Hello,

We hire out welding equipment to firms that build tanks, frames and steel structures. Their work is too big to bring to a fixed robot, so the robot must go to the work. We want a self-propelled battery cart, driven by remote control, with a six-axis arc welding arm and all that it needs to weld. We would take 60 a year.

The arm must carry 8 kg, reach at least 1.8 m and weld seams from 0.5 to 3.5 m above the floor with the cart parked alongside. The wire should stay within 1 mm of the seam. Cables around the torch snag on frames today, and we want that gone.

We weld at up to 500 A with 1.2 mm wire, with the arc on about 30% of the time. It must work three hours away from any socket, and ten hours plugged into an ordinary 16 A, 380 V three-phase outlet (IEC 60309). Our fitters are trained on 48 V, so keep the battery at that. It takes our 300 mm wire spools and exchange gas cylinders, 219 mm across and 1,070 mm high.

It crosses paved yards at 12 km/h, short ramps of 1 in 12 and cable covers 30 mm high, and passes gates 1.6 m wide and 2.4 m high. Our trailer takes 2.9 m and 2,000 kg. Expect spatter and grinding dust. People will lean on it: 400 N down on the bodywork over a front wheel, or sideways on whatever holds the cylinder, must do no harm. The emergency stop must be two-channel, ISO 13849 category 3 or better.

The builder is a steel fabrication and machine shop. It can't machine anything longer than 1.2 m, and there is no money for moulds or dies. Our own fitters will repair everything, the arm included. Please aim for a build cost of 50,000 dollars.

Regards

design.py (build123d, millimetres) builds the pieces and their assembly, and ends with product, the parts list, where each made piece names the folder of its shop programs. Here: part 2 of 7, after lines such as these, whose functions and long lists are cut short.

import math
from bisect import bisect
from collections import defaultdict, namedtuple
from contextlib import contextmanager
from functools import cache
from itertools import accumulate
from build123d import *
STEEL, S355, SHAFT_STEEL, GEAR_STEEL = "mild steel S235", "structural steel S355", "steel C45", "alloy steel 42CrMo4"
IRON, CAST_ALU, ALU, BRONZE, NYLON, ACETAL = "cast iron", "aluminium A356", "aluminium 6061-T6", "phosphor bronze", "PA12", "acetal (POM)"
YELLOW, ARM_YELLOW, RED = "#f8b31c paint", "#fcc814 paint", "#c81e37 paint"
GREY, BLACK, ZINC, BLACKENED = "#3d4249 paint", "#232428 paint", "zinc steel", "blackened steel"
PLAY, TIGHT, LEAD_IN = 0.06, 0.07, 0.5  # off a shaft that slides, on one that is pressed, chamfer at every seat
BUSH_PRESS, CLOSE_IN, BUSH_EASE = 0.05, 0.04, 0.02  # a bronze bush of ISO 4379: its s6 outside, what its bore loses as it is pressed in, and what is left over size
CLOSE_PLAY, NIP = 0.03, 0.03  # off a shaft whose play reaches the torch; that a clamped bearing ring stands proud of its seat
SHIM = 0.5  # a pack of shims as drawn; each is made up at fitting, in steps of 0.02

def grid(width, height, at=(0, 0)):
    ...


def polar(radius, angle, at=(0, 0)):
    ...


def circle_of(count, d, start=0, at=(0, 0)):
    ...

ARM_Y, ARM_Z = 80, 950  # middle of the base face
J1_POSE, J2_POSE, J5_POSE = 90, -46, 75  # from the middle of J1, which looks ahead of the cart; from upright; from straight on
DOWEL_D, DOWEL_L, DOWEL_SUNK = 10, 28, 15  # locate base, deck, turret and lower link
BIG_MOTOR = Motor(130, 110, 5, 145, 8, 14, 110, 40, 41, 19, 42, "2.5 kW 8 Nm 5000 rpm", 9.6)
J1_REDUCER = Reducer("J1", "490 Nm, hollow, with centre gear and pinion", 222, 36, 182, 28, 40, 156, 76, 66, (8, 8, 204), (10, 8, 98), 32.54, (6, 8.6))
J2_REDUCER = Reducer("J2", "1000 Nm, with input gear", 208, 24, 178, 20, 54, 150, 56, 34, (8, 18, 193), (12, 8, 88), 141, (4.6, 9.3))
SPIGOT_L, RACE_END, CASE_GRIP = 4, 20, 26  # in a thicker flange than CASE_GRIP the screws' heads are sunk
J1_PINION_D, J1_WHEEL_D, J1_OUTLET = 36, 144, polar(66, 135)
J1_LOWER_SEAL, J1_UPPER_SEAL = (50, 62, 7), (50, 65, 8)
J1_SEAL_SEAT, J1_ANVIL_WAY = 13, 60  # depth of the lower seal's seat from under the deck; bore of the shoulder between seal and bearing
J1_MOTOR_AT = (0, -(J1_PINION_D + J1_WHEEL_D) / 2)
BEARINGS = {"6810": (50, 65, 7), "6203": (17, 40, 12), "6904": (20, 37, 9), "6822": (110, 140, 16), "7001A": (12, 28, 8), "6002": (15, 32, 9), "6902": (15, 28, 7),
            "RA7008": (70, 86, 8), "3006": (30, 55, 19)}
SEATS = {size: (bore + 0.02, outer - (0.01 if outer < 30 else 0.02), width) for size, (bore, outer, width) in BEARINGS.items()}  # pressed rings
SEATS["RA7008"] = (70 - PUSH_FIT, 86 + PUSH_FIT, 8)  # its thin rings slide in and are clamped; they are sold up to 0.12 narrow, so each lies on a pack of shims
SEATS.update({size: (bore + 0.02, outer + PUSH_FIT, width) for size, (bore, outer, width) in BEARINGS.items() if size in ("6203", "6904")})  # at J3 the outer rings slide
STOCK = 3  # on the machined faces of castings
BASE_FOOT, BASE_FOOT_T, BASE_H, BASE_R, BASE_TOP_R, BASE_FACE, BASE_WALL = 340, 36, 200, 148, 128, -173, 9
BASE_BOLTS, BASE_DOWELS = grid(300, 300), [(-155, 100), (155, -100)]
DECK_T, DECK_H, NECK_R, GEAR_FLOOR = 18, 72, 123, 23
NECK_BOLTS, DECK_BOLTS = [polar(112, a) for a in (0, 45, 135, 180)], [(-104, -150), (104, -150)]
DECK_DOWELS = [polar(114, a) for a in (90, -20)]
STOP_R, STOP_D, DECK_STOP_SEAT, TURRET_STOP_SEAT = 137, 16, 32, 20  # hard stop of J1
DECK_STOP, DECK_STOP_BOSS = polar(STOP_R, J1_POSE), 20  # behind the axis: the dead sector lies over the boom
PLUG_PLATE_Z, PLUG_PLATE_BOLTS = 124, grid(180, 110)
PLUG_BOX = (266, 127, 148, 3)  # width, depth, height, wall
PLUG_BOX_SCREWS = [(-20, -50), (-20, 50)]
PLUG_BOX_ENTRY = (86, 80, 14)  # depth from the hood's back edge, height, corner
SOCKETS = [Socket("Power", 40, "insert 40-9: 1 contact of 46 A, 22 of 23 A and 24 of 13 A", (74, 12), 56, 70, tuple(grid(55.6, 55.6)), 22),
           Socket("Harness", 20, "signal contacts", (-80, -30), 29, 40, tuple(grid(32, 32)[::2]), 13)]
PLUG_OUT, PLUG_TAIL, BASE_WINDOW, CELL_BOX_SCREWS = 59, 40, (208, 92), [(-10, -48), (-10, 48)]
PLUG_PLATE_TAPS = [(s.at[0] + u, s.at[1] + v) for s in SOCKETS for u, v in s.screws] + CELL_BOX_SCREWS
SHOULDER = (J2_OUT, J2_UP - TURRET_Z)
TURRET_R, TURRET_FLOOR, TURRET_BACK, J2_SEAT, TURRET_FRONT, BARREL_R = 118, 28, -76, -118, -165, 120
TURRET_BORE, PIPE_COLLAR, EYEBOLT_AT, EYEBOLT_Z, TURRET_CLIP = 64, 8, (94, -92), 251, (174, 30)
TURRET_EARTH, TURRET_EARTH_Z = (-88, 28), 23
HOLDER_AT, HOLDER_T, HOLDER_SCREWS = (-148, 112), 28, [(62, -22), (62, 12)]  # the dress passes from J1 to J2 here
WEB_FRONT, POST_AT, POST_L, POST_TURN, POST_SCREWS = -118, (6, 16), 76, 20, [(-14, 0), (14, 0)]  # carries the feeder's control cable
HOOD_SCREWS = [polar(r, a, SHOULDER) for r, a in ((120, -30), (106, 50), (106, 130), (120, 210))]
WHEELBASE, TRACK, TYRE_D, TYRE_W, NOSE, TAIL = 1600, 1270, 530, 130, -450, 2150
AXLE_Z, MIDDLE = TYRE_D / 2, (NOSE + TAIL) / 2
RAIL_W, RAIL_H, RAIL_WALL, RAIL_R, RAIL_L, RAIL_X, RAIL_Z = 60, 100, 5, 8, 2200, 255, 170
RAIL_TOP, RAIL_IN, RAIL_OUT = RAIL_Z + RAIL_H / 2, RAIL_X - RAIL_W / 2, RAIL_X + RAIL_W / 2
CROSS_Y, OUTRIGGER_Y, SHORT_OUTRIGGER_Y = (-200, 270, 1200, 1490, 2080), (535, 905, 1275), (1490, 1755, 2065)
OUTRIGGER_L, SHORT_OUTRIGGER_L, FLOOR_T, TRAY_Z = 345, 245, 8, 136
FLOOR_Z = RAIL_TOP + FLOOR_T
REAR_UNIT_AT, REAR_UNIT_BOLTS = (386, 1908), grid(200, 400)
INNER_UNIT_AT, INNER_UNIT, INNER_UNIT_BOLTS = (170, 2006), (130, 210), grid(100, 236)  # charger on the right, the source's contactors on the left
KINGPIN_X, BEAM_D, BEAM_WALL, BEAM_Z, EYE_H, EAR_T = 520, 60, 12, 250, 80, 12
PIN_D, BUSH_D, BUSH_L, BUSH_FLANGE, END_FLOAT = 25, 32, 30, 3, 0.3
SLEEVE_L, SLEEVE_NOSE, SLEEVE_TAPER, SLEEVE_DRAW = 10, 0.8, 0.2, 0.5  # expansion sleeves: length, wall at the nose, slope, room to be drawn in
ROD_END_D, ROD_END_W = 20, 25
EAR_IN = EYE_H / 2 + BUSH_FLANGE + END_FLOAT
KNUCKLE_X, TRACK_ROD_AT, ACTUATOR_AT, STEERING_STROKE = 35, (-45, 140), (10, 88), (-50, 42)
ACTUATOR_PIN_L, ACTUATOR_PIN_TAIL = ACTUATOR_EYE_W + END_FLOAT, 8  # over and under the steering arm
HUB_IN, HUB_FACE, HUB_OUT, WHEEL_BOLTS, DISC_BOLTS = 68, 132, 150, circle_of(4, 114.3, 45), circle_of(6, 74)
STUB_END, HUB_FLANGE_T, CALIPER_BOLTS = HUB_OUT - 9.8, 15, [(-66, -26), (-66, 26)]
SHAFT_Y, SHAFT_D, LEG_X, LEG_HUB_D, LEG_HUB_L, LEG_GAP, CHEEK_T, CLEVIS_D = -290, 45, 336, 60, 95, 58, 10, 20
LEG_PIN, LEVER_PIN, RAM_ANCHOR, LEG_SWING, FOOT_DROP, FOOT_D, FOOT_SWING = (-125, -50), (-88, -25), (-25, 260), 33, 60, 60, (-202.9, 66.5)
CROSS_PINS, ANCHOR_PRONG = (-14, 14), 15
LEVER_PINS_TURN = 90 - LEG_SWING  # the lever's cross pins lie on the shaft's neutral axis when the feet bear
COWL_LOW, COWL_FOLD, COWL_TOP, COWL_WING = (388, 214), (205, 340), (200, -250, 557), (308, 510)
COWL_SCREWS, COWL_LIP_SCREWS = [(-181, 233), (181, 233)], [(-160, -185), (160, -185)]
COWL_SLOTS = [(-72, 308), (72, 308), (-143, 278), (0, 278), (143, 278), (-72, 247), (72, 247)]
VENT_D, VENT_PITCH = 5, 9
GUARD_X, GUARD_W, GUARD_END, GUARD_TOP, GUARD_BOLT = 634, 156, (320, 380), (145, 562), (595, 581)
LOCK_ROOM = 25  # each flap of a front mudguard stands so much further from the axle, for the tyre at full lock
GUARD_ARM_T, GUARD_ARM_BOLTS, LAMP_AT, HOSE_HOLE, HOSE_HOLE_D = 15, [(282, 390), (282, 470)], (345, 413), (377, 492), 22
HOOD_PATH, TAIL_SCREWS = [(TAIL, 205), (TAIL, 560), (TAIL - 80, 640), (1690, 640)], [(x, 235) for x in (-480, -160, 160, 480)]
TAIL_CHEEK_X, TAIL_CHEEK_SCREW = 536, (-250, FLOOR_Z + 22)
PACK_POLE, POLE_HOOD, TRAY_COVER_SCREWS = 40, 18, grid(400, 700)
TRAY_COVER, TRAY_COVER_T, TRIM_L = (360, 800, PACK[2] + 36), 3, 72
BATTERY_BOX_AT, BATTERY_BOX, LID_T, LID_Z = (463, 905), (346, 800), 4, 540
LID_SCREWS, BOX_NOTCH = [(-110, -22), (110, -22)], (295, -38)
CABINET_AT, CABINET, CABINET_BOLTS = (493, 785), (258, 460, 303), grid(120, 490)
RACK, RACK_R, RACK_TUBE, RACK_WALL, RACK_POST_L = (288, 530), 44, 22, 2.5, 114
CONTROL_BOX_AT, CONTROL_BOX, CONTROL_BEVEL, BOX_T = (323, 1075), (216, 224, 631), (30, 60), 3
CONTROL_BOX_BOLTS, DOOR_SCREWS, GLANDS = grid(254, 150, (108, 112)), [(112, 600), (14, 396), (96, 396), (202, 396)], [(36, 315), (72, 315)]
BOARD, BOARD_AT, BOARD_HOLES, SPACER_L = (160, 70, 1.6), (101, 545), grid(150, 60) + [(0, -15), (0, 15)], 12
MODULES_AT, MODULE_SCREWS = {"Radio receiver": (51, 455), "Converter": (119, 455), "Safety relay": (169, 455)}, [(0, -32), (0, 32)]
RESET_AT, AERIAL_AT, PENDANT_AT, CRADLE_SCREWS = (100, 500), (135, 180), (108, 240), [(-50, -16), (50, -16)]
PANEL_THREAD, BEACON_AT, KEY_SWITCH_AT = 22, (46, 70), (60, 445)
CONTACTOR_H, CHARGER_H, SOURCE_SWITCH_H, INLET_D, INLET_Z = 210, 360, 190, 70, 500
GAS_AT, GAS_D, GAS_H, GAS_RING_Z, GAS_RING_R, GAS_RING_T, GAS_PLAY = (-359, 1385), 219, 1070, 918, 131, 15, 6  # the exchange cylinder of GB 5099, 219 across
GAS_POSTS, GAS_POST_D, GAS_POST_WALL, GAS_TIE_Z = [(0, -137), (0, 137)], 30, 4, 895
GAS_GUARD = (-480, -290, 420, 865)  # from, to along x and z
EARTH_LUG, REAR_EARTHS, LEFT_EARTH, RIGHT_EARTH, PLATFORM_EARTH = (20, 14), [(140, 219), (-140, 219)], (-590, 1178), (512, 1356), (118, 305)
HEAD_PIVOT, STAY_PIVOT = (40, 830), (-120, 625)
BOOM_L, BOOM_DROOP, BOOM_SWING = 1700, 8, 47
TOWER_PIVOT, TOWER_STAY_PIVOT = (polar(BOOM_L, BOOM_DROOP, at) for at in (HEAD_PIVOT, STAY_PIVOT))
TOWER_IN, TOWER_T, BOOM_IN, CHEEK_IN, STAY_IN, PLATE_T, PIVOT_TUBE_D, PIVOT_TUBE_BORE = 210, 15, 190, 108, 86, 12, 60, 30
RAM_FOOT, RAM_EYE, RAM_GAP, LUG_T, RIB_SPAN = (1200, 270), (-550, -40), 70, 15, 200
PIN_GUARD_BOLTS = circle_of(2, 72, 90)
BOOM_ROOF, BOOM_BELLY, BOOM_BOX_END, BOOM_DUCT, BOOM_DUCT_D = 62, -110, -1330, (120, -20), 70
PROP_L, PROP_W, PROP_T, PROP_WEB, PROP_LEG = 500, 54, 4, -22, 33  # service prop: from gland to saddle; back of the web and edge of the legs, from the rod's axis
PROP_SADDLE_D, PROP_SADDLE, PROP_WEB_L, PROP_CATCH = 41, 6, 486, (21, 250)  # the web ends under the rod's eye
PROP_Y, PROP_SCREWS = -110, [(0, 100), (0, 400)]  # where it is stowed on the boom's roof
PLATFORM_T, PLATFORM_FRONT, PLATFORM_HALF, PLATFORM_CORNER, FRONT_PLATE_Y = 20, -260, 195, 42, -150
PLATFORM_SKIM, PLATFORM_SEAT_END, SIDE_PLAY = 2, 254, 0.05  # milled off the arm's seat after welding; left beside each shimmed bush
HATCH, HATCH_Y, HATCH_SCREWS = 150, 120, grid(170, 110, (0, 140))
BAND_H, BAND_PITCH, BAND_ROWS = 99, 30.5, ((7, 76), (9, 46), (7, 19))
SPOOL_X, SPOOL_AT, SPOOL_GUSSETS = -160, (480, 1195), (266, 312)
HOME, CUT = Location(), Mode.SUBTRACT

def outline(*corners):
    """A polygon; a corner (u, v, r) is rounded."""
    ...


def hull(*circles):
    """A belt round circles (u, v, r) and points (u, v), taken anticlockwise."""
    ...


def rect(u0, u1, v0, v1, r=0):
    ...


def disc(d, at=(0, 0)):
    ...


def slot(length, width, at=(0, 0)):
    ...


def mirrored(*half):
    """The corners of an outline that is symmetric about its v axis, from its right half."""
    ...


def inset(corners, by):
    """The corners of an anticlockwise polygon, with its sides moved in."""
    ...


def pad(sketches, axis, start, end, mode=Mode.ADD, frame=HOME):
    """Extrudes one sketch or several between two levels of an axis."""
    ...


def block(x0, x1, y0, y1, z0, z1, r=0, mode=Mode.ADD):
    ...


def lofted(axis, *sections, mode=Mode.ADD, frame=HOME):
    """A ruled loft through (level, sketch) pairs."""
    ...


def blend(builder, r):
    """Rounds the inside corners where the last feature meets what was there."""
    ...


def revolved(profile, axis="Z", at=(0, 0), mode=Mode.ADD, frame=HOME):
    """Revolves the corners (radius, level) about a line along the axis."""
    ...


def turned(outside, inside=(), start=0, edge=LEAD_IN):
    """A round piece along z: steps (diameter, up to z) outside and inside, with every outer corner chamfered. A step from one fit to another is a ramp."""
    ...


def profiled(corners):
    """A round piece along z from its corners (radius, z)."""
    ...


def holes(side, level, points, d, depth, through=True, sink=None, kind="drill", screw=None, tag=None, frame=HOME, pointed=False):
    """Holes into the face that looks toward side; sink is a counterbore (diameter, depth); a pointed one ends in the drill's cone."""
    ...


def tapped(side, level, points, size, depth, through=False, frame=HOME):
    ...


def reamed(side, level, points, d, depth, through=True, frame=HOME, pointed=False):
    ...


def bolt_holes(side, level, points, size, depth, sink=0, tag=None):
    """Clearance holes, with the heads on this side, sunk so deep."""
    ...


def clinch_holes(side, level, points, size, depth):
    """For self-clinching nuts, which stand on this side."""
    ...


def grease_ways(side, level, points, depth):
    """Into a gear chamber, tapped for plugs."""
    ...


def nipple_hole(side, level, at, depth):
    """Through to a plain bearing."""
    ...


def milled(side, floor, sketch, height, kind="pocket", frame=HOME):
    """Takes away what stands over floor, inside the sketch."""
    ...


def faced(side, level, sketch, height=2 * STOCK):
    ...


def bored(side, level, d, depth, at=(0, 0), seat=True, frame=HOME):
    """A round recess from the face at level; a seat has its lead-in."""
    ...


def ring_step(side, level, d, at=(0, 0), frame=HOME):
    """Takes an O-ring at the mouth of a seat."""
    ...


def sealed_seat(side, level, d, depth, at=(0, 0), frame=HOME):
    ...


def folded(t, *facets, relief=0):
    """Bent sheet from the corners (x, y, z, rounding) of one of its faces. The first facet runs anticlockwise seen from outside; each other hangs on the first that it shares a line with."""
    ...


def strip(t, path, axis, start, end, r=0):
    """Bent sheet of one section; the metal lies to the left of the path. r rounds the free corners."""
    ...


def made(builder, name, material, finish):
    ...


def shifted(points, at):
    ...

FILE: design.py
@cache
def make_welder_guard():
    with BuildPart() as p:
        pad(outline((-625, 0), (-295, 0), (-295, 365, 10), (-590, 197, 20), (-625, 70, 20)), "Y", 0, 6)
        pad(outline((-575, 62, 8), (-335, 62, 8), (-335, 147, 8), (-552, 147, 8)), "Y", 0, 6, CUT)
    return made(p, "Welder guard", STEEL, YELLOW)


def cylinder_plate(opens=0):
    """Round the gas cylinder, or half round it and open to one side."""
    bore = GAS_D + GAS_PLAY
    pad(hull(*(circle for at in GAS_POSTS for circle in ((0, 0, GAS_RING_R), (*at, 22)))), "Z", 0, GAS_RING_T)
    if opens:
        pad([slot(2 * bore, bore, ((opens * bore - GAS_PLAY) / 2, 0)), rect(*sorted((opens * 22, opens * bore)), -bore, bore)], "Z", 0, GAS_RING_T, CUT)
    else:
        pad(disc(bore, (-GAS_PLAY / 2, 0)), "Z", 0, GAS_RING_T, CUT)


@cache
def make_cylinder_ring():
    with BuildPart() as p:
        cylinder_plate()
    return made(p, "Cylinder ring", STEEL, RED)


@cache
def make_cylinder_cradle():
    with BuildPart() as p:
        cylinder_plate(-1)
        tapped("+Z", GAS_RING_T, GAS_POSTS, 10, GAS_RING_T, through=True)
    return made(p, "Cylinder cradle", STEEL, RED)


@cache
def make_cylinder_yoke():
    """Comes off to change the cylinder, which the hall's crane lifts out."""
    with BuildPart() as p:
        cylinder_plate(1)
        bolt_holes("+Z", GAS_RING_T, GAS_POSTS, 10, GAS_RING_T)
        tapped("-X", -GAS_RING_R, [(0, GAS_RING_T / 2)], 8, 16, through=True)  # clamp screw
    return made(p, "Cylinder yoke", S355, RED)


@cache
def make_post_tie():
    """From the rear post to the lift's tower"""
    with BuildPart() as p:
        pad(rect(0, -GAS_AT[0] - TOWER_IN - TOWER_T, -24, 24), "Z", 0, FLOOR_T)
        pad(disc(GAS_POST_D + 0.2), "Z", 0, FLOOR_T, CUT)
    return made(p, "Post tie", STEEL, GREY)


@cache
def make_cylinder_post():
    with BuildPart() as p:
        pad((disc(GAS_POST_D) - disc(GAS_POST_D - 2 * GAS_POST_WALL)).face(), "Z", 0, GAS_RING_Z - GAS_RING_T)
    return made(p, "Cylinder post", STEEL, "#e6d3ac paint")


@cache
def make_cylinder_guard():
    """Keeps the welding leads off the gas cylinder."""
    with BuildPart() as p:
        pad(rect(*GAS_GUARD, 8), "Y", -5, 0)
    return made(p, "Cylinder guard", STEEL, YELLOW)


# ================================================================ pins and bushes
def pivot_pin(name, grip):
    """A hardened and ground pin with tapered ends. On each, a washer and a screw drive a slit sleeve that locks the pin in its cheek, against turning and without play."""
    half, r = grip / 2 - SLEEVE_DRAW, (PIN_D - CLOSE_PLAY) / 2
    tip = PIN_D / 2 - SLEEVE_NOSE - (SLEEVE_L - 2 * SLEEVE_DRAW) * SLEEVE_TAPER
    land = half - (r - tip) / SLEEVE_TAPER
    with BuildPart() as p:
        profiled([(tip, -half), (r, -land), (r, land), (tip, half), (0, half), (0, -half)])
        tapped("+Z", half, [(0, 0)], 10, 19)
        tapped("-Z", -half, [(0, 0)], 10, 19)
    return made(p, name, SHAFT_STEEL, BLACKENED)


@cache
def make_kingpin():
    return pivot_pin("Kingpin", 2 * (EAR_IN + EAR_T))


@cache
def make_clevis_pin():
    """Hardened and ground; a washer and a screw on each end keep it in."""
    half = LEG_GAP / 2 + CHEEK_T + END_FLOAT
    with BuildPart() as p:
        turned([(CLEVIS_D - PLAY, half)], start=-half, edge=1)
        tapped("+Z", half, [(0, 0)], 10, 19)
        tapped("-Z", -half, [(0, 0)], 10, 19)
    return made(p, "Clevis pin", SHAFT_STEEL, BLACKENED)


@cache
def make_ram_pin():
    return pivot_pin("Ram pin", RAM_GAP + 2 * LUG_T)


@cache
def make_tower_pin():
    return pivot_pin("Tower pin", 2 * (TOWER_IN + TOWER_T))


@cache
def make_boom_pin():
    return pivot_pin("Boom pin", 2 * (BOOM_IN + PLATE_T))


@cache
def make_stay_pin():
    return pivot_pin("Stay pin", 2 * (CHEEK_IN + PLATE_T))


def keeper(name, d):
    with BuildPart() as p:
        pad(disc(d), "Z", 0, 4)
        bolt_holes("+Z", 4, [(0, 0)], 10, 4)
    return made(p, name, STEEL, ZINC)


@cache
def make_end_washer():
    return keeper("End washer", 38)


@cache
def make_shaft_washer():
    return keeper("Shaft washer", LEG_HUB_D - 4)


@cache
def make_pivot_bush():
    """Once pressed in, each pair is sized in line with an H8 reamer, and runs with 0.05 of play on its pin."""
    with BuildPart() as p:
        turned([(BUSH_D + BUSH_PRESS, 0), (BUSH_D + 10, BUSH_FLANGE)], [(PIN_D + CLOSE_IN + BUSH_EASE, BUSH_FLANGE)], start=-BUSH_L)
    return made(p, "Pivot bush", BRONZE, "bronze")


# ================================================================ cart: steering
@cache
def make_knuckle_plate():
    half = AXLE_Z - BEAM_Z + EAR_IN + EAR_T + 6
    with BuildPart() as p:
        pad(outline((-44, -half, 6), (44, -half, 6), (44, half, 6), (-44, half, 6), (-80, 42, 10), (-80, -42, 10)), "X", 0, EAR_T)
        pad(disc(30.2), "X", 0, EAR_T, CUT)
        bolt_holes("-X", 0, CALIPER_BOLTS, 8, EAR_T)
    return made(p, "Knuckle plate", S355, BLACK)


@cache
def make_knuckle_ear():
    with BuildPart() as p:
        pad(hull((0, 0, 28), (KNUCKLE_X, -36), (KNUCKLE_X, 36)), "Z", -EAR_T / 2, EAR_T / 2)
        reamed("+Z", EAR_T / 2, [(0, 0)], PIN_D, EAR_T)
    return made(p, "Knuckle ear", S355, BLACK)


@cache
def make_steering_arm():
    with BuildPart() as p:
        pad(hull((0, 0, 28), (KNUCKLE_X, -36), (KNUCKLE_X, 36), (*ACTUATOR_AT, 22), (*TRACK_ROD_AT, 22)), "Z", -EAR_T / 2, EAR_T / 2)
        reamed("+Z", EAR_T / 2, [(0, 0)], PIN_D, EAR_T)
        reamed("+Z", EAR_T / 2, [TRACK_ROD_AT, ACTUATOR_AT], ROD_END_D, EAR_T)
    return made(p, "Steering arm", S355, BLACK)


@cache
def make_track_rod_pin():
    """Stands through the steering arm and is welded on its top; a washer and a screw keep the rod end on"""
    with BuildPart() as p:
        turned([(ROD_END_D - CLOSE_PLAY, ROD_END_W)], start=-EAR_T, edge=1)
        tapped("+Z", ROD_END_W, [(0, 0)], 10, 19)
    return made(p, "Track rod pin", S355, BLACK)


@cache
def make_actuator_pin():
    """Stands through the right steering arm and is fillet welded under it; a washer and a screw keep the actuator's eye on"""
    with BuildPart() as p:
        turned([(ROD_END_D - CLOSE_PLAY, ACTUATOR_PIN_L)], start=-EAR_T - ACTUATOR_PIN_TAIL, edge=1)
        tapped("+Z", ACTUATOR_PIN_L, [(0, 0)], 10, 19)
    return made(p, "Actuator pin", S355, BLACK)


@cache
def make_stub_axle():
    """Along the wheel's axis, from the kingpin, like the hub."""
    with BuildPart() as p:
        turned([(30, KNUCKLE_X + EAR_T), (38, HUB_IN), (BEARINGS["3006"][0], STUB_END)], start=KNUCKLE_X + 2)
        tapped("+Z", STUB_END, [(0, 0)], 10, 19)
    return made(p, "Stub axle", S355, BLACK)


@cache
def make_wheel_hub():
    _, outer, width = SEATS["3006"]
    with BuildPart() as p:
        turned([(60 - PLAY, HUB_IN), (90, HUB_FACE - HUB_FLANGE_T), (140, HUB_FACE), (72 - 0.2, HUB_OUT)],
               [(outer, HUB_IN + width), (outer - 7, HUB_OUT - 10 - width), (outer, HUB_OUT)], start=HUB_IN - 4)
        tapped("+Z", HUB_FACE, WHEEL_BOLTS, 12, HUB_FLANGE_T, through=True)  # 4 x 114.3
        tapped("-Z", HUB_IN, DISC_BOLTS, 6, 13)
    return made(p, "Wheel hub", SHAFT_STEEL, ZINC)


@cache
def make_brake_disc():
    with BuildPart() as p:
        pad((disc(200) - disc(60.2)).face(), "Z", -5, 0)
        bolt_holes("-Z", -5, DISC_BOLTS, 6, 5)
        holes("-Z", -5, circle_of(12, 176) + circle_of(12, 154, 15), 7, 5)
    return made(p, "Brake disc", "stainless steel 420", "stainless steel")


# ================================================================ cart: stabilisers
@cache
def make_stabiliser_shaft():
    half = LEG_X + LEG_HUB_L / 2
    with BuildPart() as p:
        turned([(SHAFT_D - PLAY, half)], start=-half, edge=1)
        tapped("+Z", half, [(0, 0)], 10, 19)
        tapped("-Z", -half, [(0, 0)], 10, 19)
        reamed("+Y", SHAFT_D / 2, [(0, z + by) for z in (-LEG_X, LEG_X) for by in CROSS_PINS], 10, SHAFT_D)
        reamed("+Y", SHAFT_D / 2, [(0, by) for by in CROSS_PINS], 10, SHAFT_D, frame=Rot(0, 0, LEVER_PINS_TURN))
    return made(p, "Stabiliser shaft", GEAR_STEEL, BLACKENED)


@cache
def make_leg_hub():
    with BuildPart() as p:
        turned([(LEG_HUB_D, LEG_HUB_L / 2)], [(SHAFT_D, LEG_HUB_L / 2)], start=-LEG_HUB_L / 2)
        reamed("+Y", LEG_HUB_D / 2, [(0, by) for by in CROSS_PINS], 10, LEG_HUB_D)
    return made(p, "Leg hub", S355, RED)


def cheek(name, pin, r):
    with BuildPart() as p:
        pad(hull((0, 0, LEG_HUB_D / 2 + 11), (*pin, r)), "X", -CHEEK_T / 2, CHEEK_T / 2)
        pad(disc(LEG_HUB_D + 0.2), "X", -CHEEK_T / 2, CHEEK_T / 2, CUT)
        reamed("+X", CHEEK_T / 2, [pin], CLEVIS_D, CHEEK_T)
    return made(p, name, S355, RED)


@cache
def make_leg_cheek():
    return cheek("Leg cheek", LEG_PIN, 27)


@cache
def make_lever_cheek():
    return cheek("Lever cheek", LEVER_PIN, 36)


@cache
def make_foot_boss():
    half = LEG_GAP / 2 - 0.5
    with BuildPart() as p:
        turned([(40, half)], [(CLEVIS_D, half)], start=-half)
    return made(p, "Foot boss", S355, RED)


@cache
def make_foot_web():
    with BuildPart() as p:
        pad(hull((0, 0, 36), (-22, 8 - FOOT_DROP), (22, 8 - FOOT_DROP)), "X", -CHEEK_T / 2, CHEEK_T / 2)
        pad(disc(40.2), "X", -CHEEK_T / 2, CHEEK_T / 2, CUT)
    return made(p, "Foot web", S355, RED)


@cache
def make_foot_pad():
    with BuildPart() as p:
        pad(disc(FOOT_D), "Z", 0, 8)
    return made(p, "Foot pad", S355, RED)


@cache
def make_anchor_lug():
    """Straddles the cross member and is welded to three of its walls, so that the ram twists the closed section"""
    y, (u, v) = CROSS_Y[0] - SHAFT_Y, RAM_ANCHOR
    front, back, toe = y - RAIL_W / 2 - ANCHOR_PRONG, y + RAIL_W / 2 + ANCHOR_PRONG, RAIL_R - RAIL_H / 2
    with BuildPart() as p:
        pad(outline((front, toe, 6), (back, toe, 6), (back, 120, 80), (u + 14, v + 42, 26), (u - 40, v + 6, 26), (front, 80, 120)), "X", -CHEEK_T / 2, CHEEK_T / 2)
        pad(rect(y - RAIL_W / 2 - 0.1, y + RAIL_W / 2 + 0.1, -RAIL_H, RAIL_H / 2, RAIL_R), "X", -CHEEK_T / 2, CHEEK_T / 2, CUT)
        reamed("+X", CHEEK_T / 2, [RAM_ANCHOR], CLEVIS_D, CHEEK_T)
    return made(p, "Anchor lug", S355, GREY)


# ================================================================ lift
@cache
def make_tower_plate():
    front, back, (y, z) = CROSS_Y[2] + 40, CROSS_Y[3] - 36, TOWER_PIVOT
    with BuildPart() as p:
        pad(outline((front, TRAY_Z), (back, TRAY_Z), (back, 240, 60), (y + 86, z + 30, 60), (y - 26, z + 92, 60), (y - 250, z - 170, 150), (front, 330, 100)), "X", 0, TOWER_T)
        reamed("+X", TOWER_T, [TOWER_PIVOT, TOWER_STAY_PIVOT], PIN_D, TOWER_T)
    return made(p, "Tower plate", S355, GREY)


@cache
def make_tower_web():
    with BuildPart() as p:
        pad(rect(-TOWER_IN, TOWER_IN, 0, 440), "Y", 0, FLOOR_T)
        pad(disc(180, (0, 220)), "Y", 0, FLOOR_T, CUT)
    return made(p, "Tower web", S355, GREY)


@cache
def make_ram_foot_lug():
    foot = RAIL_TOP - RAM_FOOT[1]
    with BuildPart() as p:
        pad(hull((0, 0, 28), (-22, foot), (22, foot)), "X", -LUG_T / 2, LUG_T / 2)
        reamed("+X", LUG_T / 2, [(0, 0)], PIN_D, LUG_T)
    return made(p, "Ram foot lug", S355, GREY)


def tube_end(inside):
    return inside - SHIM - SIDE_PLAY - BUSH_FLANGE


def pivot_tube(name, inside):
    """Takes a bush in each end, between cheeks that stand so far from the middle. The room round the pin holds the grease for both."""
    half = tube_end(inside)
    with BuildPart() as p:
        turned([(PIVOT_TUBE_D, half)], [(BUSH_D, BUSH_L + 2 - half), (PIVOT_TUBE_BORE, half - BUSH_L - 2), (BUSH_D, half)], start=-half)
        nipple_hole("-X", -PIVOT_TUBE_D / 2, (0, 0), (PIVOT_TUBE_D - PIVOT_TUBE_BORE) / 2 + 1)
    return made(p, name, S355, GREY)


@cache
def make_tower_tube():
    return pivot_tube("Tower tube", TOWER_IN)


@cache
def make_pedestal_tube():
    return pivot_tube("Pedestal tube", BOOM_IN)


@cache
def make_stay_tube():
    return pivot_tube("Stay tube", CHEEK_IN)


@cache
def make_boom_side():
    """From the tower's pivot, lying level, like the other plates of boom and stay."""
    with BuildPart() as p:
        pad(hull((-BOOM_L, 0, 56), (-1560, -110, 80), (-450, -64, 60), (0, 4, 74), (BOOM_BOX_END, 18, 60)), "X", 0, PLATE_T)
        pad([disc(PIVOT_TUBE_D + 0.2), disc(70, RAM_EYE)], "X", 0, PLATE_T, CUT)
        reamed("+X", PLATE_T, [(-BOOM_L, 0)], PIN_D, PLATE_T)
        tapped("+X", PLATE_T, shifted(PIN_GUARD_BOLTS, (-BOOM_L, 0)), 10, PLATE_T, through=True)
    return made(p, "Boom side", S355, GREY)


@cache
def make_pin_guard():
    """Shields the washer and screw of the boom's head pin from knocks."""
    with BuildPart() as p:
        pad(hull(*(circle for at in PIN_GUARD_BOLTS for circle in ((0, 0, 30), (*at, 14)))), "Z", 0, FLOOR_T)
        pad(disc(42), "Z", 0, FLOOR_T, CUT)
        bolt_holes("+Z", FLOOR_T, PIN_GUARD_BOLTS, 10, FLOOR_T)
    return made(p, "Pin guard", STEEL, GREY)


@cache
def make_boom_roof():
    with BuildPart() as p:
        block(-BOOM_IN, BOOM_IN, BOOM_BOX_END, -70, 0, FLOOR_T)
        tapped("+Z", FLOOR_T, [(x, PROP_Y - z) for x, z in PROP_SCREWS], 8, FLOOR_T, through=True)
    return made(p, "Boom roof", S355, GREY)


@cache
def make_service_prop():
    """Blocks the raised lift for work under it. It goes round the ram's rod from the front and stands on the gland; the hub of the rod's eye is let down into its saddles.
    The two screws that stow it then go into its legs, behind the rod"""
    half, top = PROP_W / 2, PROP_L + PROP_SADDLE
    with BuildPart() as p:
        folded(PROP_T, [(x, PROP_WEB, z) for x, z in mirrored((half, 0), (half, PROP_WEB_L))],
               *([(x, PROP_WEB, 0), (x, PROP_LEG, 0, PROP_T), (x, PROP_LEG, top, PROP_T), (x, PROP_WEB, top)] for x in (-half, half)))
        pad(disc(PROP_SADDLE_D, (0, PROP_L + PROP_SADDLE_D / 2)), "X", -half, half, CUT)
        bolt_holes("+Y", PROP_WEB + PROP_T, PROP_SCREWS, 8, PROP_T)
        for side, x in (("+X", half), ("-X", -half)):
            tapped(side, x, [PROP_CATCH], 8, PROP_T, through=True)
    return made(p, "Service prop", STEEL, RED)


@cache
def make_boom_belly():
    with BuildPart() as p:
        block(-BOOM_IN, BOOM_IN, BOOM_BOX_END, RAM_EYE[0] - RIB_SPAN / 2, -FLOOR_T, 0)
    return made(p, "Boom belly", S355, GREY)


@cache
def make_boom_rib():
    with BuildPart() as p:
        pad(rect(-BOOM_IN, BOOM_IN, BOOM_BELLY, BOOM_ROOF), "Y", -5, 5)
        pad([disc(BOOM_DUCT_D, at) for at in mirrored(BOOM_DUCT)], "Y", -5, 5, CUT)
    return made(p, "Boom rib", S355, GREY)


@cache
def make_boom_lug():
    half = RIB_SPAN / 2
    with BuildPart() as p:
        pad(rect(-half, half, -45, 60), "X", -LUG_T / 2, LUG_T / 2)
        reamed("+X", LUG_T / 2, [(0, 0)], PIN_D, LUG_T)
    return made(p, "Boom lug", S355, GREY)


@cache
def make_stay_side():
    with BuildPart() as p:
        pad(hull((-BOOM_L, 0, 43), (0, 0, 43)), "X", 0, PLATE_T)
        pad([disc(PIVOT_TUBE_D + 0.2, (y, 0)) for y in (0, -BOOM_L)], "X", 0, PLATE_T, CUT)
    return made(p, "Stay side", S355, GREY)


@cache
def make_stay_web():
    with BuildPart() as p:
        block(-STAY_IN, STAY_IN, 60 - BOOM_L, -600, -FLOOR_T / 2, FLOOR_T / 2)
    return made(p, "Stay web", S355, GREY)


@cache
def make_pedestal_cheek():
    top, (y, z) = ARM_Z - PLATFORM_T, STAY_PIVOT
    with BuildPart() as p:
        pad(hull((y, z, 52), (290, top - 40), (290, top), (-215, top)), "X", 0, PLATE_T)
        pad(disc(PIVOT_TUBE_D + 0.2, HEAD_PIVOT), "X", 0, PLATE_T, CUT)
        reamed("+X", PLATE_T, [STAY_PIVOT], PIN_D, PLATE_T)
    return made(p, "Pedestal cheek", S355, GREY)


@cache
def make_pedestal_front():
    """From the underside of the platform, like the wings."""
    with BuildPart() as p:
        pad(rect(-CHEEK_IN, CHEEK_IN, -248, 0), "Y", 0, 10)
        pad(disc(92, (0, -149)), "Y", 0, 10, CUT)
    return made(p, "Pedestal front", S355, GREY)


@cache
def make_pedestal_wing():
    with BuildPart() as p:
        pad(outline((0, -254), (28, -254, 16), (48, -110, 40), (60, 0), (0, 0)), "Y", -5, 5)
    return made(p, "Pedestal wing", S355, GREY)


def platform_outline():
    half, corner = PLATFORM_HALF, PLATFORM_CORNER
    return outline(*mirrored((half - corner, PLATFORM_FRONT, 8), (half, PLATFORM_FRONT + corner, 8), (half, -50, 10), (178, -30, 10), (178, 322, 12)))


def hatch_outline(lap=0):
    """A hand reaches the plugs of the J1 motor and the foot of the cable pipe through it"""
    half = HATCH / 2 + lap
    return rect(-half, half, HATCH_Y - half, HATCH_Y + half, 20)


@cache
def make_platform():
    with BuildPart() as p:
        pad(platform_outline(), "Z", -PLATFORM_T, PLATFORM_SKIM)
        pad(hatch_outline(), "Z", -PLATFORM_T, PLATFORM_SKIM, CUT)
        milled("+Z", 0, rect(-PLATFORM_HALF - 16, PLATFORM_HALF + 16, PLATFORM_FRONT - 16, PLATFORM_SEAT_END), PLATFORM_SKIM, "step")
        tapped("+Z", 0, shifted(BASE_BOLTS, (0, ARM_Y)), 16, PLATFORM_T, through=True)
        reamed("+Z", 0, shifted(BASE_DOWELS, (0, ARM_Y)), DOWEL_D, DOWEL_SUNK, through=False, pointed=True)
        tapped("+Z", PLATFORM_SKIM, [PLATFORM_EARTH], 8, 11)
        tapped("-Z", -PLATFORM_T, HATCH_SCREWS, 6, 10)
    return made(p, "Platform", S355, GREY)


@cache
def make_hatch_cover():
    with BuildPart() as p:
        pad(hatch_outline(22), "Z", -2, 0)
        bolt_holes("-Z", -2, HATCH_SCREWS, 6, 2)
    return made(p, "Hatch cover", STEEL, GREY)


@cache
def make_perforated_band():
    half, corner = PLATFORM_HALF, PLATFORM_CORNER
    with BuildPart() as p:
        strip(3, [(-half, 190), (-half, corner), (corner - half, 0), (half - corner, 0), (half, corner), (half, 190)], "Z", 0, BAND_H)
        holes("-Y", 0, [((k - (count - 1) / 2) * BAND_PITCH, z) for count, z in BAND_ROWS for k in range(count)], 17, 3)
        for s in (-1, 1):
            pad(slot(36, 17, (0, BAND_ROWS[0][1])), "Y", -1, 4, CUT, Pos(s * (half - corner / 2), corner / 2) * Rot(0, 0, 45 * s))
    return made(p, "Perforated band", STEEL, GREY)

@cache
def make_spool_bracket():
    with BuildPart() as p:
        pad(hull((258, ARM_Z + PLATFORM_SKIM), (316, ARM_Z + PLATFORM_SKIM), (*SPOOL_AT, 48), (258, ARM_Z + 60)), "X", 0, 10)
        bolt_holes("+X", 10, [SPOOL_AT], 12, 10)
    return made(p, "Spool bracket", S355, GREY)


@cache
def make_spool_gusset():
    """Braces the spool's bracket"""
    with BuildPart() as p:
        pad(outline((0, 0), (60, 0), (60, 10, 4), (10, 64, 4), (0, 64)), "Y", -4, 4)
    return made(p, "Spool gusset", S355, GREY)


# ================================================================ cart: panels
def vent_field():
    """Four upright bands of holes, joined by three slanted ones; across the cowl and up its slope."""
    columns, rows, found = 35, 29, []
    for i in range(columns):
        for j in range(rows):
            corner = min(i, columns - 1 - i) + min(j, rows - 1 - j) < 3
            if not corner and (i % 10 < 5 or 8 <= j + 2 * (i % 10 - 7) <= 19):
                found.append(((i - columns // 2) * VENT_PITCH, 18 + j * VENT_PITCH))
    return found


@cache
def make_cowl():
    """From the plane of its front face."""
    (low_x, low_z), (fold_x, fold_z), (top_x, top_y, top_z), (wing_x, wing_z) = COWL_LOW, COWL_FOLD, COWL_TOP, COWL_WING
    fold, up, out = Vector(fold_x, 0, fold_z), Vector(top_x - fold_x, top_y - NOSE, top_z - fold_z), Vector(low_x - fold_x, 0, low_z - fold_z)
    rise = ((wing_z - fold_z) * out.X - (wing_x - fold_x) * out.Z) / (up.Z * out.X - up.X * out.Z)
    seam = out.normalized() * 0.8  # closed by a ground weld after bending, drawn open
    wing = [fold + seam, fold + out, fold + up * rise + out * ((wing_x - fold_x - up.X * rise) / out.X), fold + up + seam]
    slope = Pos(0, 0, fold_z) * Rot(-math.degrees(math.atan2(up.Y, up.Z)), 0, 0)
    with BuildPart() as p:
        folded(2, [(x, 0, z) for x, z in mirrored(COWL_LOW, COWL_FOLD)],
               mirrored((fold_x - 0.8, 0, fold_z), (top_x - 0.8, up.Y, top_z)),
               mirrored((top_x - 0.8, up.Y, top_z), (top_x - 10, up.Y + 95, top_z, 8)),
               *([(s * q.X, q.Y, q.Z, 10 * (k == 2)) for k, q in enumerate(wing)] for s in (-1, 1)), relief=2)
        pad([slot(100, 14, at) for at in COWL_SLOTS] + [slot(48, 4, (x, fold_z - 10)) for x in (-160, 0, 160)], "Y", 0, 2, CUT)
        pad([disc(VENT_D, at) for at in vent_field()], "Y", -1, 3, CUT, slope)
        bolt_holes("-Y", 0, COWL_SCREWS, 8, 2)
        bolt_holes("+Z", top_z, shifted(COWL_LIP_SCREWS, (0, -NOSE)), 6, 2, tag="lip")
    return made(p, "Cowl", STEEL, YELLOW)


def down_the_flap(share, room):
    y, z = (top + share * (end - top) for top, end in zip(GUARD_TOP, GUARD_END))
    return y + room, z


def mudguard(name, flap, room=0):
    with BuildPart() as p:
        strip(3, mirrored(down_the_flap(flap, room), down_the_flap(0, room)), "X", -GUARD_W / 2, GUARD_W / 2, r=14)
    return made(p, name, STEEL, YELLOW)


@cache
def make_front_mudguard():
    return mudguard("Front mudguard", 1, LOCK_ROOM)


@cache
def make_rear_mudguard():
    return mudguard("Rear mudguard", 0.83)  # clears the battery box


def mudguard_rib(name, room=0):
    (y1, z1), toe = down_the_flap(0, room), down_the_flap(0.8, room)
    with BuildPart() as p:
        pad(outline(*mirrored((y1, z1, 7.5), toe, (toe[0] + 6, toe[1] + 8), (y1 + 6, z1 + 37, 40))), "X", -4, 4)
    return made(p, name, STEEL, YELLOW)


@cache
def make_front_mudguard_rib():
    return mudguard_rib("Front mudguard rib", LOCK_ROOM)


@cache
def make_mudguard_rib():
    return mudguard_rib("Mudguard rib")


@cache
def make_mudguard_tab():
    (x, z), half = GUARD_BOLT, GUARD_ARM_T / 2
    with BuildPart() as p:
        pad(outline((-28, GUARD_TOP[1] - z), (GUARD_X - 4 - x, GUARD_TOP[1] - z), (GUARD_X - 4 - x, 17), (-28, 17, 10)), "Y", -half, half)
        tapped("-Y", -half, [(0, 0)], 10, GUARD_ARM_T, through=True)
    return made(p, "Mudguard tab", S355, YELLOW)


@cache
def make_mudguard_arm():
    end, seat, half = GUARD_X - 5, GUARD_TOP[1] + 0.5, GUARD_ARM_T / 2
    with BuildPart() as p:
        pad(outline((264, 359, 6), (399, 359, 54), (399, 500, 60), (452, 556, 70), (552, seat), (end, seat), (end, 598), (560, 598), (425, 590, 110), (335, 505), (264, 490, 6)), "Y", -half, half)
        bolt_holes("-Y", -half, GUARD_ARM_BOLTS, 8, GUARD_ARM_T)
        bolt_holes("-Y", -half, [GUARD_BOLT], 10, GUARD_ARM_T, tag="guard")
        pad([disc(PANEL_THREAD + 0.5, LAMP_AT), disc(HOSE_HOLE_D, HOSE_HOLE)], "Y", -half, half, CUT)
    return made(p, "Mudguard arm", S355, YELLOW)


@cache
def make_mudguard_stay():
    """Carries a rear mudguard"""
    end, seat, half = GUARD_X - 5, GUARD_TOP[1] + 0.5, GUARD_ARM_T / 2
    with BuildPart() as p:
        pad(outline((474, FLOOR_Z), (532, FLOOR_Z), (532, seat, 16), (end, seat), (end, 598), (484, 598, 60)), "Y", -half, half)
        bolt_holes("-Y", -half, [GUARD_BOLT], 10, GUARD_ARM_T, tag="guard")
    return made(p, "Mudguard stay", S355, YELLOW)


@cache
def make_tail_hood():
    with BuildPart() as p:
        strip(2, shifted(HOOD_PATH, (-TAIL, 0)), "X", -540, 540, r=5)
        bolt_holes("+Y", 0, TAIL_SCREWS, 6, 2)
        pad([slot(160, 10, (x, z)) for x in (-REAR_UNIT_AT[0], REAR_UNIT_AT[0]) for z in range(300, 520, 30)], "Y", -2, 0, CUT)
        pad([disc(INLET_D + 6, (INNER_UNIT_AT[0], INLET_Z))] + [slot(100, 10, (INNER_UNIT_AT[0], z)) for z in range(300, 430, 30)], "Y", -2, 0, CUT)  # the charger's inlet and air
    return made(p, "Tail hood", STEEL, YELLOW)


@cache
def make_tail_cheek():
    corners = shifted([(TAIL, FLOOR_Z - 2), *HOOD_PATH[1:], (HOOD_PATH[-1][0], FLOOR_Z - 2)], (-TAIL, 0))
    with BuildPart() as p:
        pad(outline(*((u, v, 2) for u, v in inset(corners, 2))), "X", -1, 1)
        pad([slot(240, 10, (-230, z)) for z in range(330, 520, 30)], "X", -1, 1, CUT)
        bolt_holes("+X", 1, [TAIL_CHEEK_SCREW], 6, 2)
    return made(p, "Tail cheek", STEEL, YELLOW)


@cache
def make_hood_lug():
    y, z = TAIL_CHEEK_SCREW
    with BuildPart() as p:
        pad(hull((y, z, 14), (y - 20, FLOOR_Z), (y + 20, FLOOR_Z)), "X", -4, 4)
        tapped("+X", 4, [TAIL_CHEEK_SCREW], 6, 8, through=True)
    return made(p, "Hood lug", STEEL, GREY)


@cache
def make_tray_cover():
    (x, y), t = (size / 2 for size in TRAY_COVER[:2]), TRAY_COVER_T
    with BuildPart() as p:
        strip(t, mirrored((x + 35, t), (x, t), (x, TRAY_COVER[2])), "Y", -y, y, r=5)
        bolt_holes("+Z", t, TRAY_COVER_SCREWS, 6, t)
    return made(p, "Tray cover", STEEL, YELLOW)


@cache
def make_tray_end():
    """Shuts the tray cover toward the arc"""
    x = TRAY_COVER[0] / 2 - TRAY_COVER_T
    with BuildPart() as p:
        pad(outline(*mirrored((x, 0), (x, TRAY_COVER[2] - TRAY_COVER_T, 5))), "Y", 0, TRAY_COVER_T)
    return made(p, "Tray end", STEEL, YELLOW)


@cache
def make_battery_box_wall():
    """One end and one side; from the top of the lid."""
    x, y = (size / 2 for size in BATTERY_BOX)
    foot, low = FLOOR_Z - LID_Z, -LID_T - 7  # the ends clear the lid's bends
    with BuildPart() as p:
        folded(3, [(-x, *corner) for corner in ((y - 3, foot), (-y, foot), (-y, low), (12 - y, low), (12 - y, -LID_T), (y - 12, -LID_T), (y - 12, low), (y - 3, low))],
               [(-x, -y, foot), (x, -y, foot), (x, -y, low), (-x, -y, low)])
        clinch_holes("+Y", 3 - y, LID_SCREWS, 6, 3)
        pad(rect(BOX_NOTCH[0] - 45, BOX_NOTCH[0] + 45, BOX_NOTCH[1], 10, 8), "X", -x, 3 - x, CUT)  # cable way and vent
    return made(p, "Battery box wall", STEEL, YELLOW)


@cache
def make_battery_lid():
    x, y = BATTERY_BOX[0] / 2, BATTERY_BOX[1] / 2 + LID_T
    cabinet, box = ((at[0] - BATTERY_BOX_AT[0], at[1] - BATTERY_BOX_AT[1]) for at in (CABINET_AT, CONTROL_BOX_AT))
    with BuildPart() as p:
        strip(LID_T, [(y, -32), (y, 0), (-y, 0), (-y, -32)], "X", -x, x + 18, r=4)
        bolt_holes("-Y", -y, LID_SCREWS, 6, LID_T)
        bolt_holes("+Y", y, LID_SCREWS, 6, LID_T)
        clinch_holes("-Z", -LID_T, shifted(CABINET_BOLTS, cabinet) + shifted(CONTROL_BOX_BOLTS, box), 6, LID_T)
    return made(p, "Battery lid", STEEL, YELLOW)


@cache
def make_rack_hoop():
    """Half of a ring round the controller."""
    x, y = (size / 2 for size in RACK)
    with BuildPart() as p:
        with BuildLine():
            FilletPolyline((-x, 0), (-x, -y), (x, -y), (x, 0), radius=RACK_R)
        with BuildSketch(Plane.XZ), Locations((-x, 0)):
            Circle(RACK_TUBE / 2)
            Circle(RACK_TUBE / 2 - RACK_WALL, mode=CUT)
        sweep()
    return made(p, "Rack hoop", STEEL, YELLOW)


@cache
def make_rack_post():
    """Stands under a corner of a ring."""
    with BuildPart() as p:
        pad((disc(RACK_TUBE) - disc(RACK_TUBE - 2 * RACK_WALL)).face(), "Z", 0, RACK_POST_L)
    return made(p, "Rack post", STEEL, YELLOW)


def control_box_outline(foot=0):
    (width, _, height), (across, down) = CONTROL_BOX, CONTROL_BEVEL
    return outline((0, foot), (width, foot), (width, height - down, 7.5), (width - across, height, 7.5), (0, height))


def bevel_frame():
    """Halfway up the control box's slanted face, nearer its back than its front, z outward."""
    (width, depth, height), (across, down) = CONTROL_BOX, CONTROL_BEVEL
    return Pos(width - across / 2, depth * 0.7, height - down / 2) * Rot(0, math.degrees(math.atan2(down, across)), 0)


@cache
def make_control_box_front():
    with BuildPart() as p:
        pad(control_box_outline(), "Y", 0, BOX_T)
        pad(rect(16, 186, 410, 586, 8), "Y", 0, BOX_T, CUT)
        holes("-Y", 0, GLANDS, PANEL_THREAD + 0.5, BOX_T)
        clinch_holes("+Y", BOX_T, DOOR_SCREWS, 6, BOX_T)
    return made(p, "Control box front", STEEL, YELLOW)


@cache
def make_control_box_back():
    with BuildPart() as p:
        pad(control_box_outline(), "Y", 0, BOX_T)
        tapped("-Y", 0, shifted(BOARD_HOLES, BOARD_AT) + [q for at in MODULES_AT.values() for q in shifted(MODULE_SCREWS, at)], 3, BOX_T, through=True)
        clinch_holes("-Y", 0, shifted(CRADLE_SCREWS, PENDANT_AT), 6, BOX_T)
    return made(p, "Control box back", STEEL, YELLOW)


@cache
def make_control_box_side():
    _, depth, height = CONTROL_BOX
    with BuildPart() as p:
        strip(BOX_T, [(0, height - BOX_T), (0, BOX_T), (-30, BOX_T)], "Y", BOX_T, depth - BOX_T)
        bolt_holes("+Z", BOX_T, CONTROL_BOX_BOLTS[::3], 6, BOX_T)
    return made(p, "Control box side", STEEL, YELLOW)


@cache
def make_control_box_roof():
    (width, depth, height), (across, down) = CONTROL_BOX, CONTROL_BEVEL
    with BuildPart() as p:
        strip(BOX_T, [(width + 30, BOX_T), (width, BOX_T), (width, height - down), (width - across, height), (0, height)], "Y", BOX_T, depth - BOX_T)
        bolt_holes("+Z", BOX_T, CONTROL_BOX_BOLTS[1:3], 6, BOX_T)
        holes("+Z", height, [BEACON_AT, AERIAL_AT], PANEL_THREAD + 0.5, BOX_T)
        holes("+X", width, [KEY_SWITCH_AT, RESET_AT], PANEL_THREAD + 0.5, BOX_T)
        holes("+Z", 0, [(0, 0)], PANEL_THREAD + 0.5, BOX_T, frame=bevel_frame())
    return made(p, "Control box roof", STEEL, YELLOW)


@cache
def make_control_box_door():
    with BuildPart() as p:
        pad(control_box_outline(384), "Y", -2, 0)
        bolt_holes("-Y", -2, DOOR_SCREWS, 6, 2)
    return made(p, "Control box door", STEEL, YELLOW)


@cache
def make_stop_board():
    """Joins the stop buttons, the radio, the reset button and the contactors to the two channels of the safety relay."""
    width, depth, thick = BOARD
    with BuildPart() as p:
        block(-width / 2, width / 2, -depth / 2, depth / 2, 0, thick)
        holes("+Z", thick, BOARD_HOLES, 3.2, thick, screw=3)
    return made(p, "Stop board", "FR4", "green plastic")


# ================================================================ arm: base and turret
def base_plan(r, half, back, corner=20):
    return hull((0, 0, r), (-half, back + corner, corner), (half, back + corner, corner))


@cache
def base_casting():
    foot = lambda half: outline(*mirrored((half - 40, -half - 30), (half, 10 - half, 14), (half, half, 14)))
    with BuildPart() as p:
        lofted("Z", (-STOCK, foot(BASE_FOOT / 2)), (BASE_FOOT_T, foot(BASE_FOOT / 2 - 1)))
        lofted("Z", (-STOCK, base_plan(BASE_R, 106, BASE_FACE - 8)), (BASE_H + STOCK, base_plan(BASE_TOP_R, 101, BASE_FACE - 4)))
        blend(p, 6)
        pad(outline((-220, -STOCK), (BASE_FACE - 5.5, -STOCK), (BASE_FACE - 1.7, BASE_H + STOCK), (-220, BASE_H + STOCK)), "X", -200, 200, CUT)
    return p.part


@cache
def base_core(reach=0):
    """The room inside the base, which narrows to a flange at the top."""
    foot, waist, top = base_plan(BASE_R - BASE_WALL, 97, -160), base_plan(BASE_TOP_R + 3 - BASE_WALL, 93, -160), base_plan(100, 68, -160)
    with BuildPart() as p:
        lofted("Z", (-STOCK - 1 - reach, base_plan(BASE_R - BASE_WALL - 2, 95, -158)), (-STOCK, foot), (BASE_H - 40, waist), (BASE_H - 22, top),
               (BASE_H + STOCK + reach, base_plan(98, 66, -158)))
    return p.part


@cache
def make_base():
    with BuildPart() as p:
        add(base_casting())
        add(base_core(30), mode=CUT)
        faced("-Z", 0, rect(-175, 175, -185, 175), STOCK)
        reamed("-Z", 0, BASE_DOWELS, DOWEL_D, DOWEL_SUNK, through=False)
        faced("+Z", BASE_H, rect(-135, 135, -180, 135), STOCK)
        tapped("+Z", BASE_H, NECK_BOLTS + DECK_BOLTS, 8, 17)
        reamed("+Z", BASE_H, DECK_DOWELS, DOWEL_D, DOWEL_SUNK, through=False)
        bolt_holes("+Z", BASE_FOOT_T, BASE_BOLTS, 16, BASE_FOOT_T, sink=6)
        faced("-Y", BASE_FACE, rect(-175, 175, -5, BASE_H + 5), 8)
        milled("-Y", BASE_FACE + 18, outline(*((*at, 12) for at in grid(*BASE_WINDOW, (0, PLUG_PLATE_Z)))), 18)  # the harness goes in here with its plugs on
        milled("-Y", BASE_FACE + 2, slot(168, 10, (0, 14)), 2)
        for x, z in PLUG_PLATE_TAPS:
            if abs(z) > BASE_WINDOW[1] / 2 - 3 or abs(x) > BASE_WINDOW[0] / 2 - 3:  # room for a screw's tip
                bored("-Y", BASE_FACE, 9, 1.5, (x, PLUG_PLATE_Z + z), seat=False)
        tapped("-Y", BASE_FACE, [(x, PLUG_PLATE_Z + z) for x, z in PLUG_PLATE_BOLTS], 5, 8)
    return made(p, "Base", IRON, GREY)


def pry_notches(out=0):
    return [polar(BASE_TOP_R + out, a) for a in (22, 158)] + [(x, BASE_FACE + 1 - out) for x in (-80, 80)]


@cache
def base_deck_casting():
    with BuildPart() as p:
        lofted("Z", (-STOCK, base_plan(BASE_TOP_R, 101, BASE_FACE + 1)), (DECK_T, base_plan(BASE_TOP_R - 1, 100, BASE_FACE + 2)))
        revolved([(0, 0), (NECK_R + 2, 0), (NECK_R, DECK_H + STOCK), (0, DECK_H + STOCK)])
        blend(p, 2)
        lofted("Z", (0, rect(-60, 60, -154, -80, 16)), (DECK_H + STOCK, rect(-57, 57, -151, -80, 16)))  # houses the pinion
        lofted("Z", *((z, hull((*DECK_STOP, r), (*polar(NECK_R - 20, J1_POSE), r + 8))) for z, r in ((-STOCK, DECK_STOP_BOSS + 2), (DECK_H + STOCK, DECK_STOP_BOSS))))
        revolved([(0, GEAR_FLOOR + STOCK), (71, GEAR_FLOOR + STOCK, 4), (73, DECK_H + STOCK), (0, DECK_H + STOCK)], mode=CUT)
    return p.part


@cache
def make_base_deck():
    size, count, d = J1_REDUCER.case_bolts
    with BuildPart() as p:
        add(base_deck_casting())
        for at in pry_notches():
            milled("-Z", 6, disc(18, at), 6 + STOCK, "notch")
        faced("-Z", 0, rect(-135, 135, -180, 165), STOCK)
        sealed_seat("-Z", 0, BIG_MOTOR.pilot, BIG_MOTOR.pilot_l + 1, J1_MOTOR_AT)
        bored("-Z", BIG_MOTOR.pilot_l + 1, J1_PINION_D + 8, 41, J1_MOTOR_AT, seat=False)
        bored("-Z", 0, J1_LOWER_SEAL[1], J1_SEAL_SEAT)  # its mouth is the cable way
        tapped("-Z", 0, motor_bolts(BIG_MOTOR, J1_MOTOR_AT), BIG_MOTOR.bolt, 13)
        reamed("-Z", 0, DECK_DOWELS, DOWEL_D, DOWEL_SUNK, through=False)
        faced("+Z", DECK_H, rect(-130, 130, -160, 165), STOCK)
        sealed_seat("+Z", DECK_H, J1_REDUCER.pilot, J1_REDUCER.back + 1)
        bored("+Z", DECK_H - J1_REDUCER.back - 1, J1_WHEEL_D + 8, DECK_H - J1_REDUCER.back - 1 - GEAR_FLOOR, seat=False)
        bored("+Z", GEAR_FLOOR, *SEATS["6810"][1:])
        bored("+Z", GEAR_FLOOR - 7, J1_ANVIL_WAY, GEAR_FLOOR - 6.5 - J1_SEAL_SEAT, seat=False)
        tapped("+Z", DECK_H, circle_of(count, d, 180 / count), size, 17)
        bolt_holes("+Z", DECK_H, NECK_BOLTS, 8, DECK_H, sink=DECK_H - DECK_T + 2)
        bolt_holes("+Z", DECK_T, DECK_BOLTS, 8, DECK_T, sink=2)
        reamed("+Z", DECK_H, [DECK_STOP], STOP_D, DECK_STOP_SEAT, through=False)
        grease_ways("-Y", -153, mirrored((14, GEAR_FLOOR + 5)), 52)  # inlet and drain; the grease rises through the reducer to the outlet in the turret
    return made(p, "Base deck", IRON, GREY)


@cache
def make_connector_plate():
    half = PLUG_BOX[0] / 2 - PLUG_BOX[3]
    with BuildPart() as p:
        strip(3, [(half, -34), (half, 0), (-half, 0), (-half, -34)], "Z", -70, 70, r=4)
        bolt_holes("-Y", -3, PLUG_PLATE_BOLTS, 5, 3)
        for s in SOCKETS:
            holes("-Y", -3, [s.at], s.d + 1, 3)
        tapped("-Y", -3, PLUG_PLATE_TAPS, 3, 3, through=True)
        for side, x in (("-X", half - 3), ("+X", 3 - half)):
            clinch_holes(side, x, PLUG_BOX_SCREWS, 4, 3)
    return made(p, "Connector plate", STEEL, GREY)


@cache
def make_connector_hood():
    (width, depth, height, wall), (reach, entry, corner) = PLUG_BOX, PLUG_BOX_ENTRY
    plan = [(-width / 2, -depth, 4), (width / 2 - 32, -depth, 4), (width / 2, -depth + 40, 4), (width / 2, wall), (-width / 2, wall)]
    with BuildPart() as p:
        pad(outline(*plan), "Z", -height / 2, height / 2)
        pad(outline(*inset(plan, wall)), "Z", wall - height / 2, height / 2 - wall, CUT)
        block(-width, width, 0, wall, -height, height, mode=CUT)
        pad(rect(-reach, corner, -entry / 2, entry / 2, corner), "X", 0, width, CUT)  # cable entry: it slides over the plugged leads, and the plate's flange shuts it behind them
        for side, x in (("+X", width / 2), ("-X", -width / 2)):
            bolt_holes(side, x, PLUG_BOX_SCREWS, 4, wall)
    return made(p, "Connector hood", NYLON, "#54585e paint")


@cache
def turret_casting():
    """Parted on the motor face: the floor draws to the rear, the shoulder to the front."""
    back, pilot, flange = TURRET_BACK + STOCK, J2_REDUCER.pilot / 2 - STOCK, J2_REDUCER.flange / 2
    web = lambda left: [(left - 16, -5.5), (190, -5.5), (198, 120, 60), (120, 220), (-10, 220), (left, 168, 30), (left - 2, 56, 30), (left - 16, 34, 12)]
    lugs = [([(-42, 200), (58, 200), (58, 302, 8), (-42, 302, 8)], -132),  # equipment pad
            ([(130, -5), (186, -5), (192, 59, 10), (130, 59, 6)], -146),  # forward stop of J2
            ([(52, 8, 5), (122, 8, 5), (122, 40), (52, 40)], -150),
            ([(-60, 62, 5), (-38, 34, 5), (2, 66), (-20, 94)], -150)]  # rearward stop
    with BuildPart() as p:
        pad(hull((0, 0, TURRET_R), (-TURRET_R - 3, back), (190, back), (STOP_R, 0, 18)), "Z", -10, TURRET_FLOOR + 5)
        pad(outline((back, -5.5), (135, -1.6), (135, TURRET_FLOOR - 5), (back, TURRET_FLOOR)), "X", -200, 200, Mode.INTERSECT)
        lofted("Y", *((y, outline(*inset(web(left), by))) for y, left, by in ((back, -105, 0), (-96, -90, 1), (-112, -70, 2), (WEB_FRONT, -58, 6))))
        revolved([(0, back), (BARREL_R, back), (BARREL_R - 4, TURRET_FRONT, 7), (0, TURRET_FRONT)], "Y", SHOULDER)
        for corners, front in lugs:
            lofted("Y", (back, outline(*corners)), (front + 3, outline(*inset(corners, 2.5))), (front, outline(*inset(corners, 5))))
        revolved([(0, -100), (pilot - 1, -100, 4), (pilot, J2_SEAT - STOCK), (flange - 2, J2_SEAT - STOCK), (flange, TURRET_FRONT - 1), (0, TURRET_FRONT - 1)], "Y", SHOULDER, CUT)
    return p.part


@cache
def make_turret():
    (size, count, d), floor = J2_REDUCER.case_bolts, J2_SEAT + J2_REDUCER.back + 3
    with BuildPart() as p:
        add(turret_casting())
        faced("-Z", 0, rect(-140, 200, -155, 135), 9)
        bored("-Z", 0, J1_REDUCER.spigot, PIPE_COLLAR)
        bored("-Z", PIPE_COLLAR, TURRET_BORE, TURRET_FLOOR + 1 - PIPE_COLLAR, seat=False)  # cable way
        bolt_holes("+Z", TURRET_FLOOR, out_bolts(J1_REDUCER), 10, TURRET_FLOOR, sink=8)
        bored("-Y", TURRET_FRONT, J2_REDUCER.flange + 5, J2_SEAT - TURRET_FRONT, SHOULDER)
        sealed_seat("-Y", J2_SEAT, J2_REDUCER.pilot, floor - J2_SEAT, SHOULDER)
        bored("-Y", floor, BIG_MOTOR.pilot, TURRET_BACK - floor, SHOULDER)
        tapped("-Y", J2_SEAT, circle_of(count, d, 180 / count, SHOULDER), size, 18)
        tapped("-Y", -146, [TURRET_CLIP], 8, 12)
        holes("-Y", WEB_FRONT, shifted(POST_SCREWS, POST_AT), 6, 11, through=False, kind="tap", tag="long reach")
        bored("+Y", TURRET_BACK + STOCK, 176, STOCK, SHOULDER, seat=False)
        ring_step("+Y", TURRET_BACK, BIG_MOTOR.pilot, SHOULDER)
        grease_ways("+Y", TURRET_BACK, circle_of(2, 146, 90, SHOULDER), TURRET_BACK - floor)
        tapped("+Y", TURRET_BACK, motor_bolts(BIG_MOTOR, SHOULDER), BIG_MOTOR.bolt, 13)
        tapped("+Y", TURRET_BACK + STOCK, HOOD_SCREWS, 5, 10)
        tapped("+Y", TURRET_BACK + STOCK, shifted(HOLDER_SCREWS, HOLDER_AT), 6, 13)
        bored("+Z", EYEBOLT_Z + 9, 27, 9, EYEBOLT_AT, seat=False)
        tapped("+Z", EYEBOLT_Z, [EYEBOLT_AT], 8, 15)
        reamed("-Z", 0, [(STOP_R, 0)], STOP_D, TURRET_STOP_SEAT, through=False)
        reamed("-Z", 0, out_dowel(J1_REDUCER), DOWEL_D, DOWEL_SUNK, through=False)
        bored("+Z", TURRET_FLOOR, 16, 6, J1_OUTLET, seat=False)
        grease_ways("+Z", TURRET_FLOOR - 6, [J1_OUTLET], TURRET_FLOOR - 6)
        bored("+Z", TURRET_FLOOR, 40, TURRET_FLOOR - TURRET_EARTH_Z, polar(8, 90, TURRET_EARTH), seat=False)
        tapped("+Z", TURRET_EARTH_Z, [TURRET_EARTH], 8, 11)
    return made(p, "Turret", IRON, ARM_YELLOW)


@cache
def make_cable_pipe():
    """Hangs by its collar between reducer and turret, and keeps the harness off the J1 centre gear"""
    with BuildPart() as p:
        turned([(40, SPIGOT_L), (J1_REDUCER.spigot - 2, PIPE_COLLAR - 0.2), (TURRET_BORE - 0.3, 22)], [(34, 22)], start=7 - DECK_H - J1_REDUCER.length, edge=1)
    return made(p, "Cable pipe", ACETAL, "black plastic")
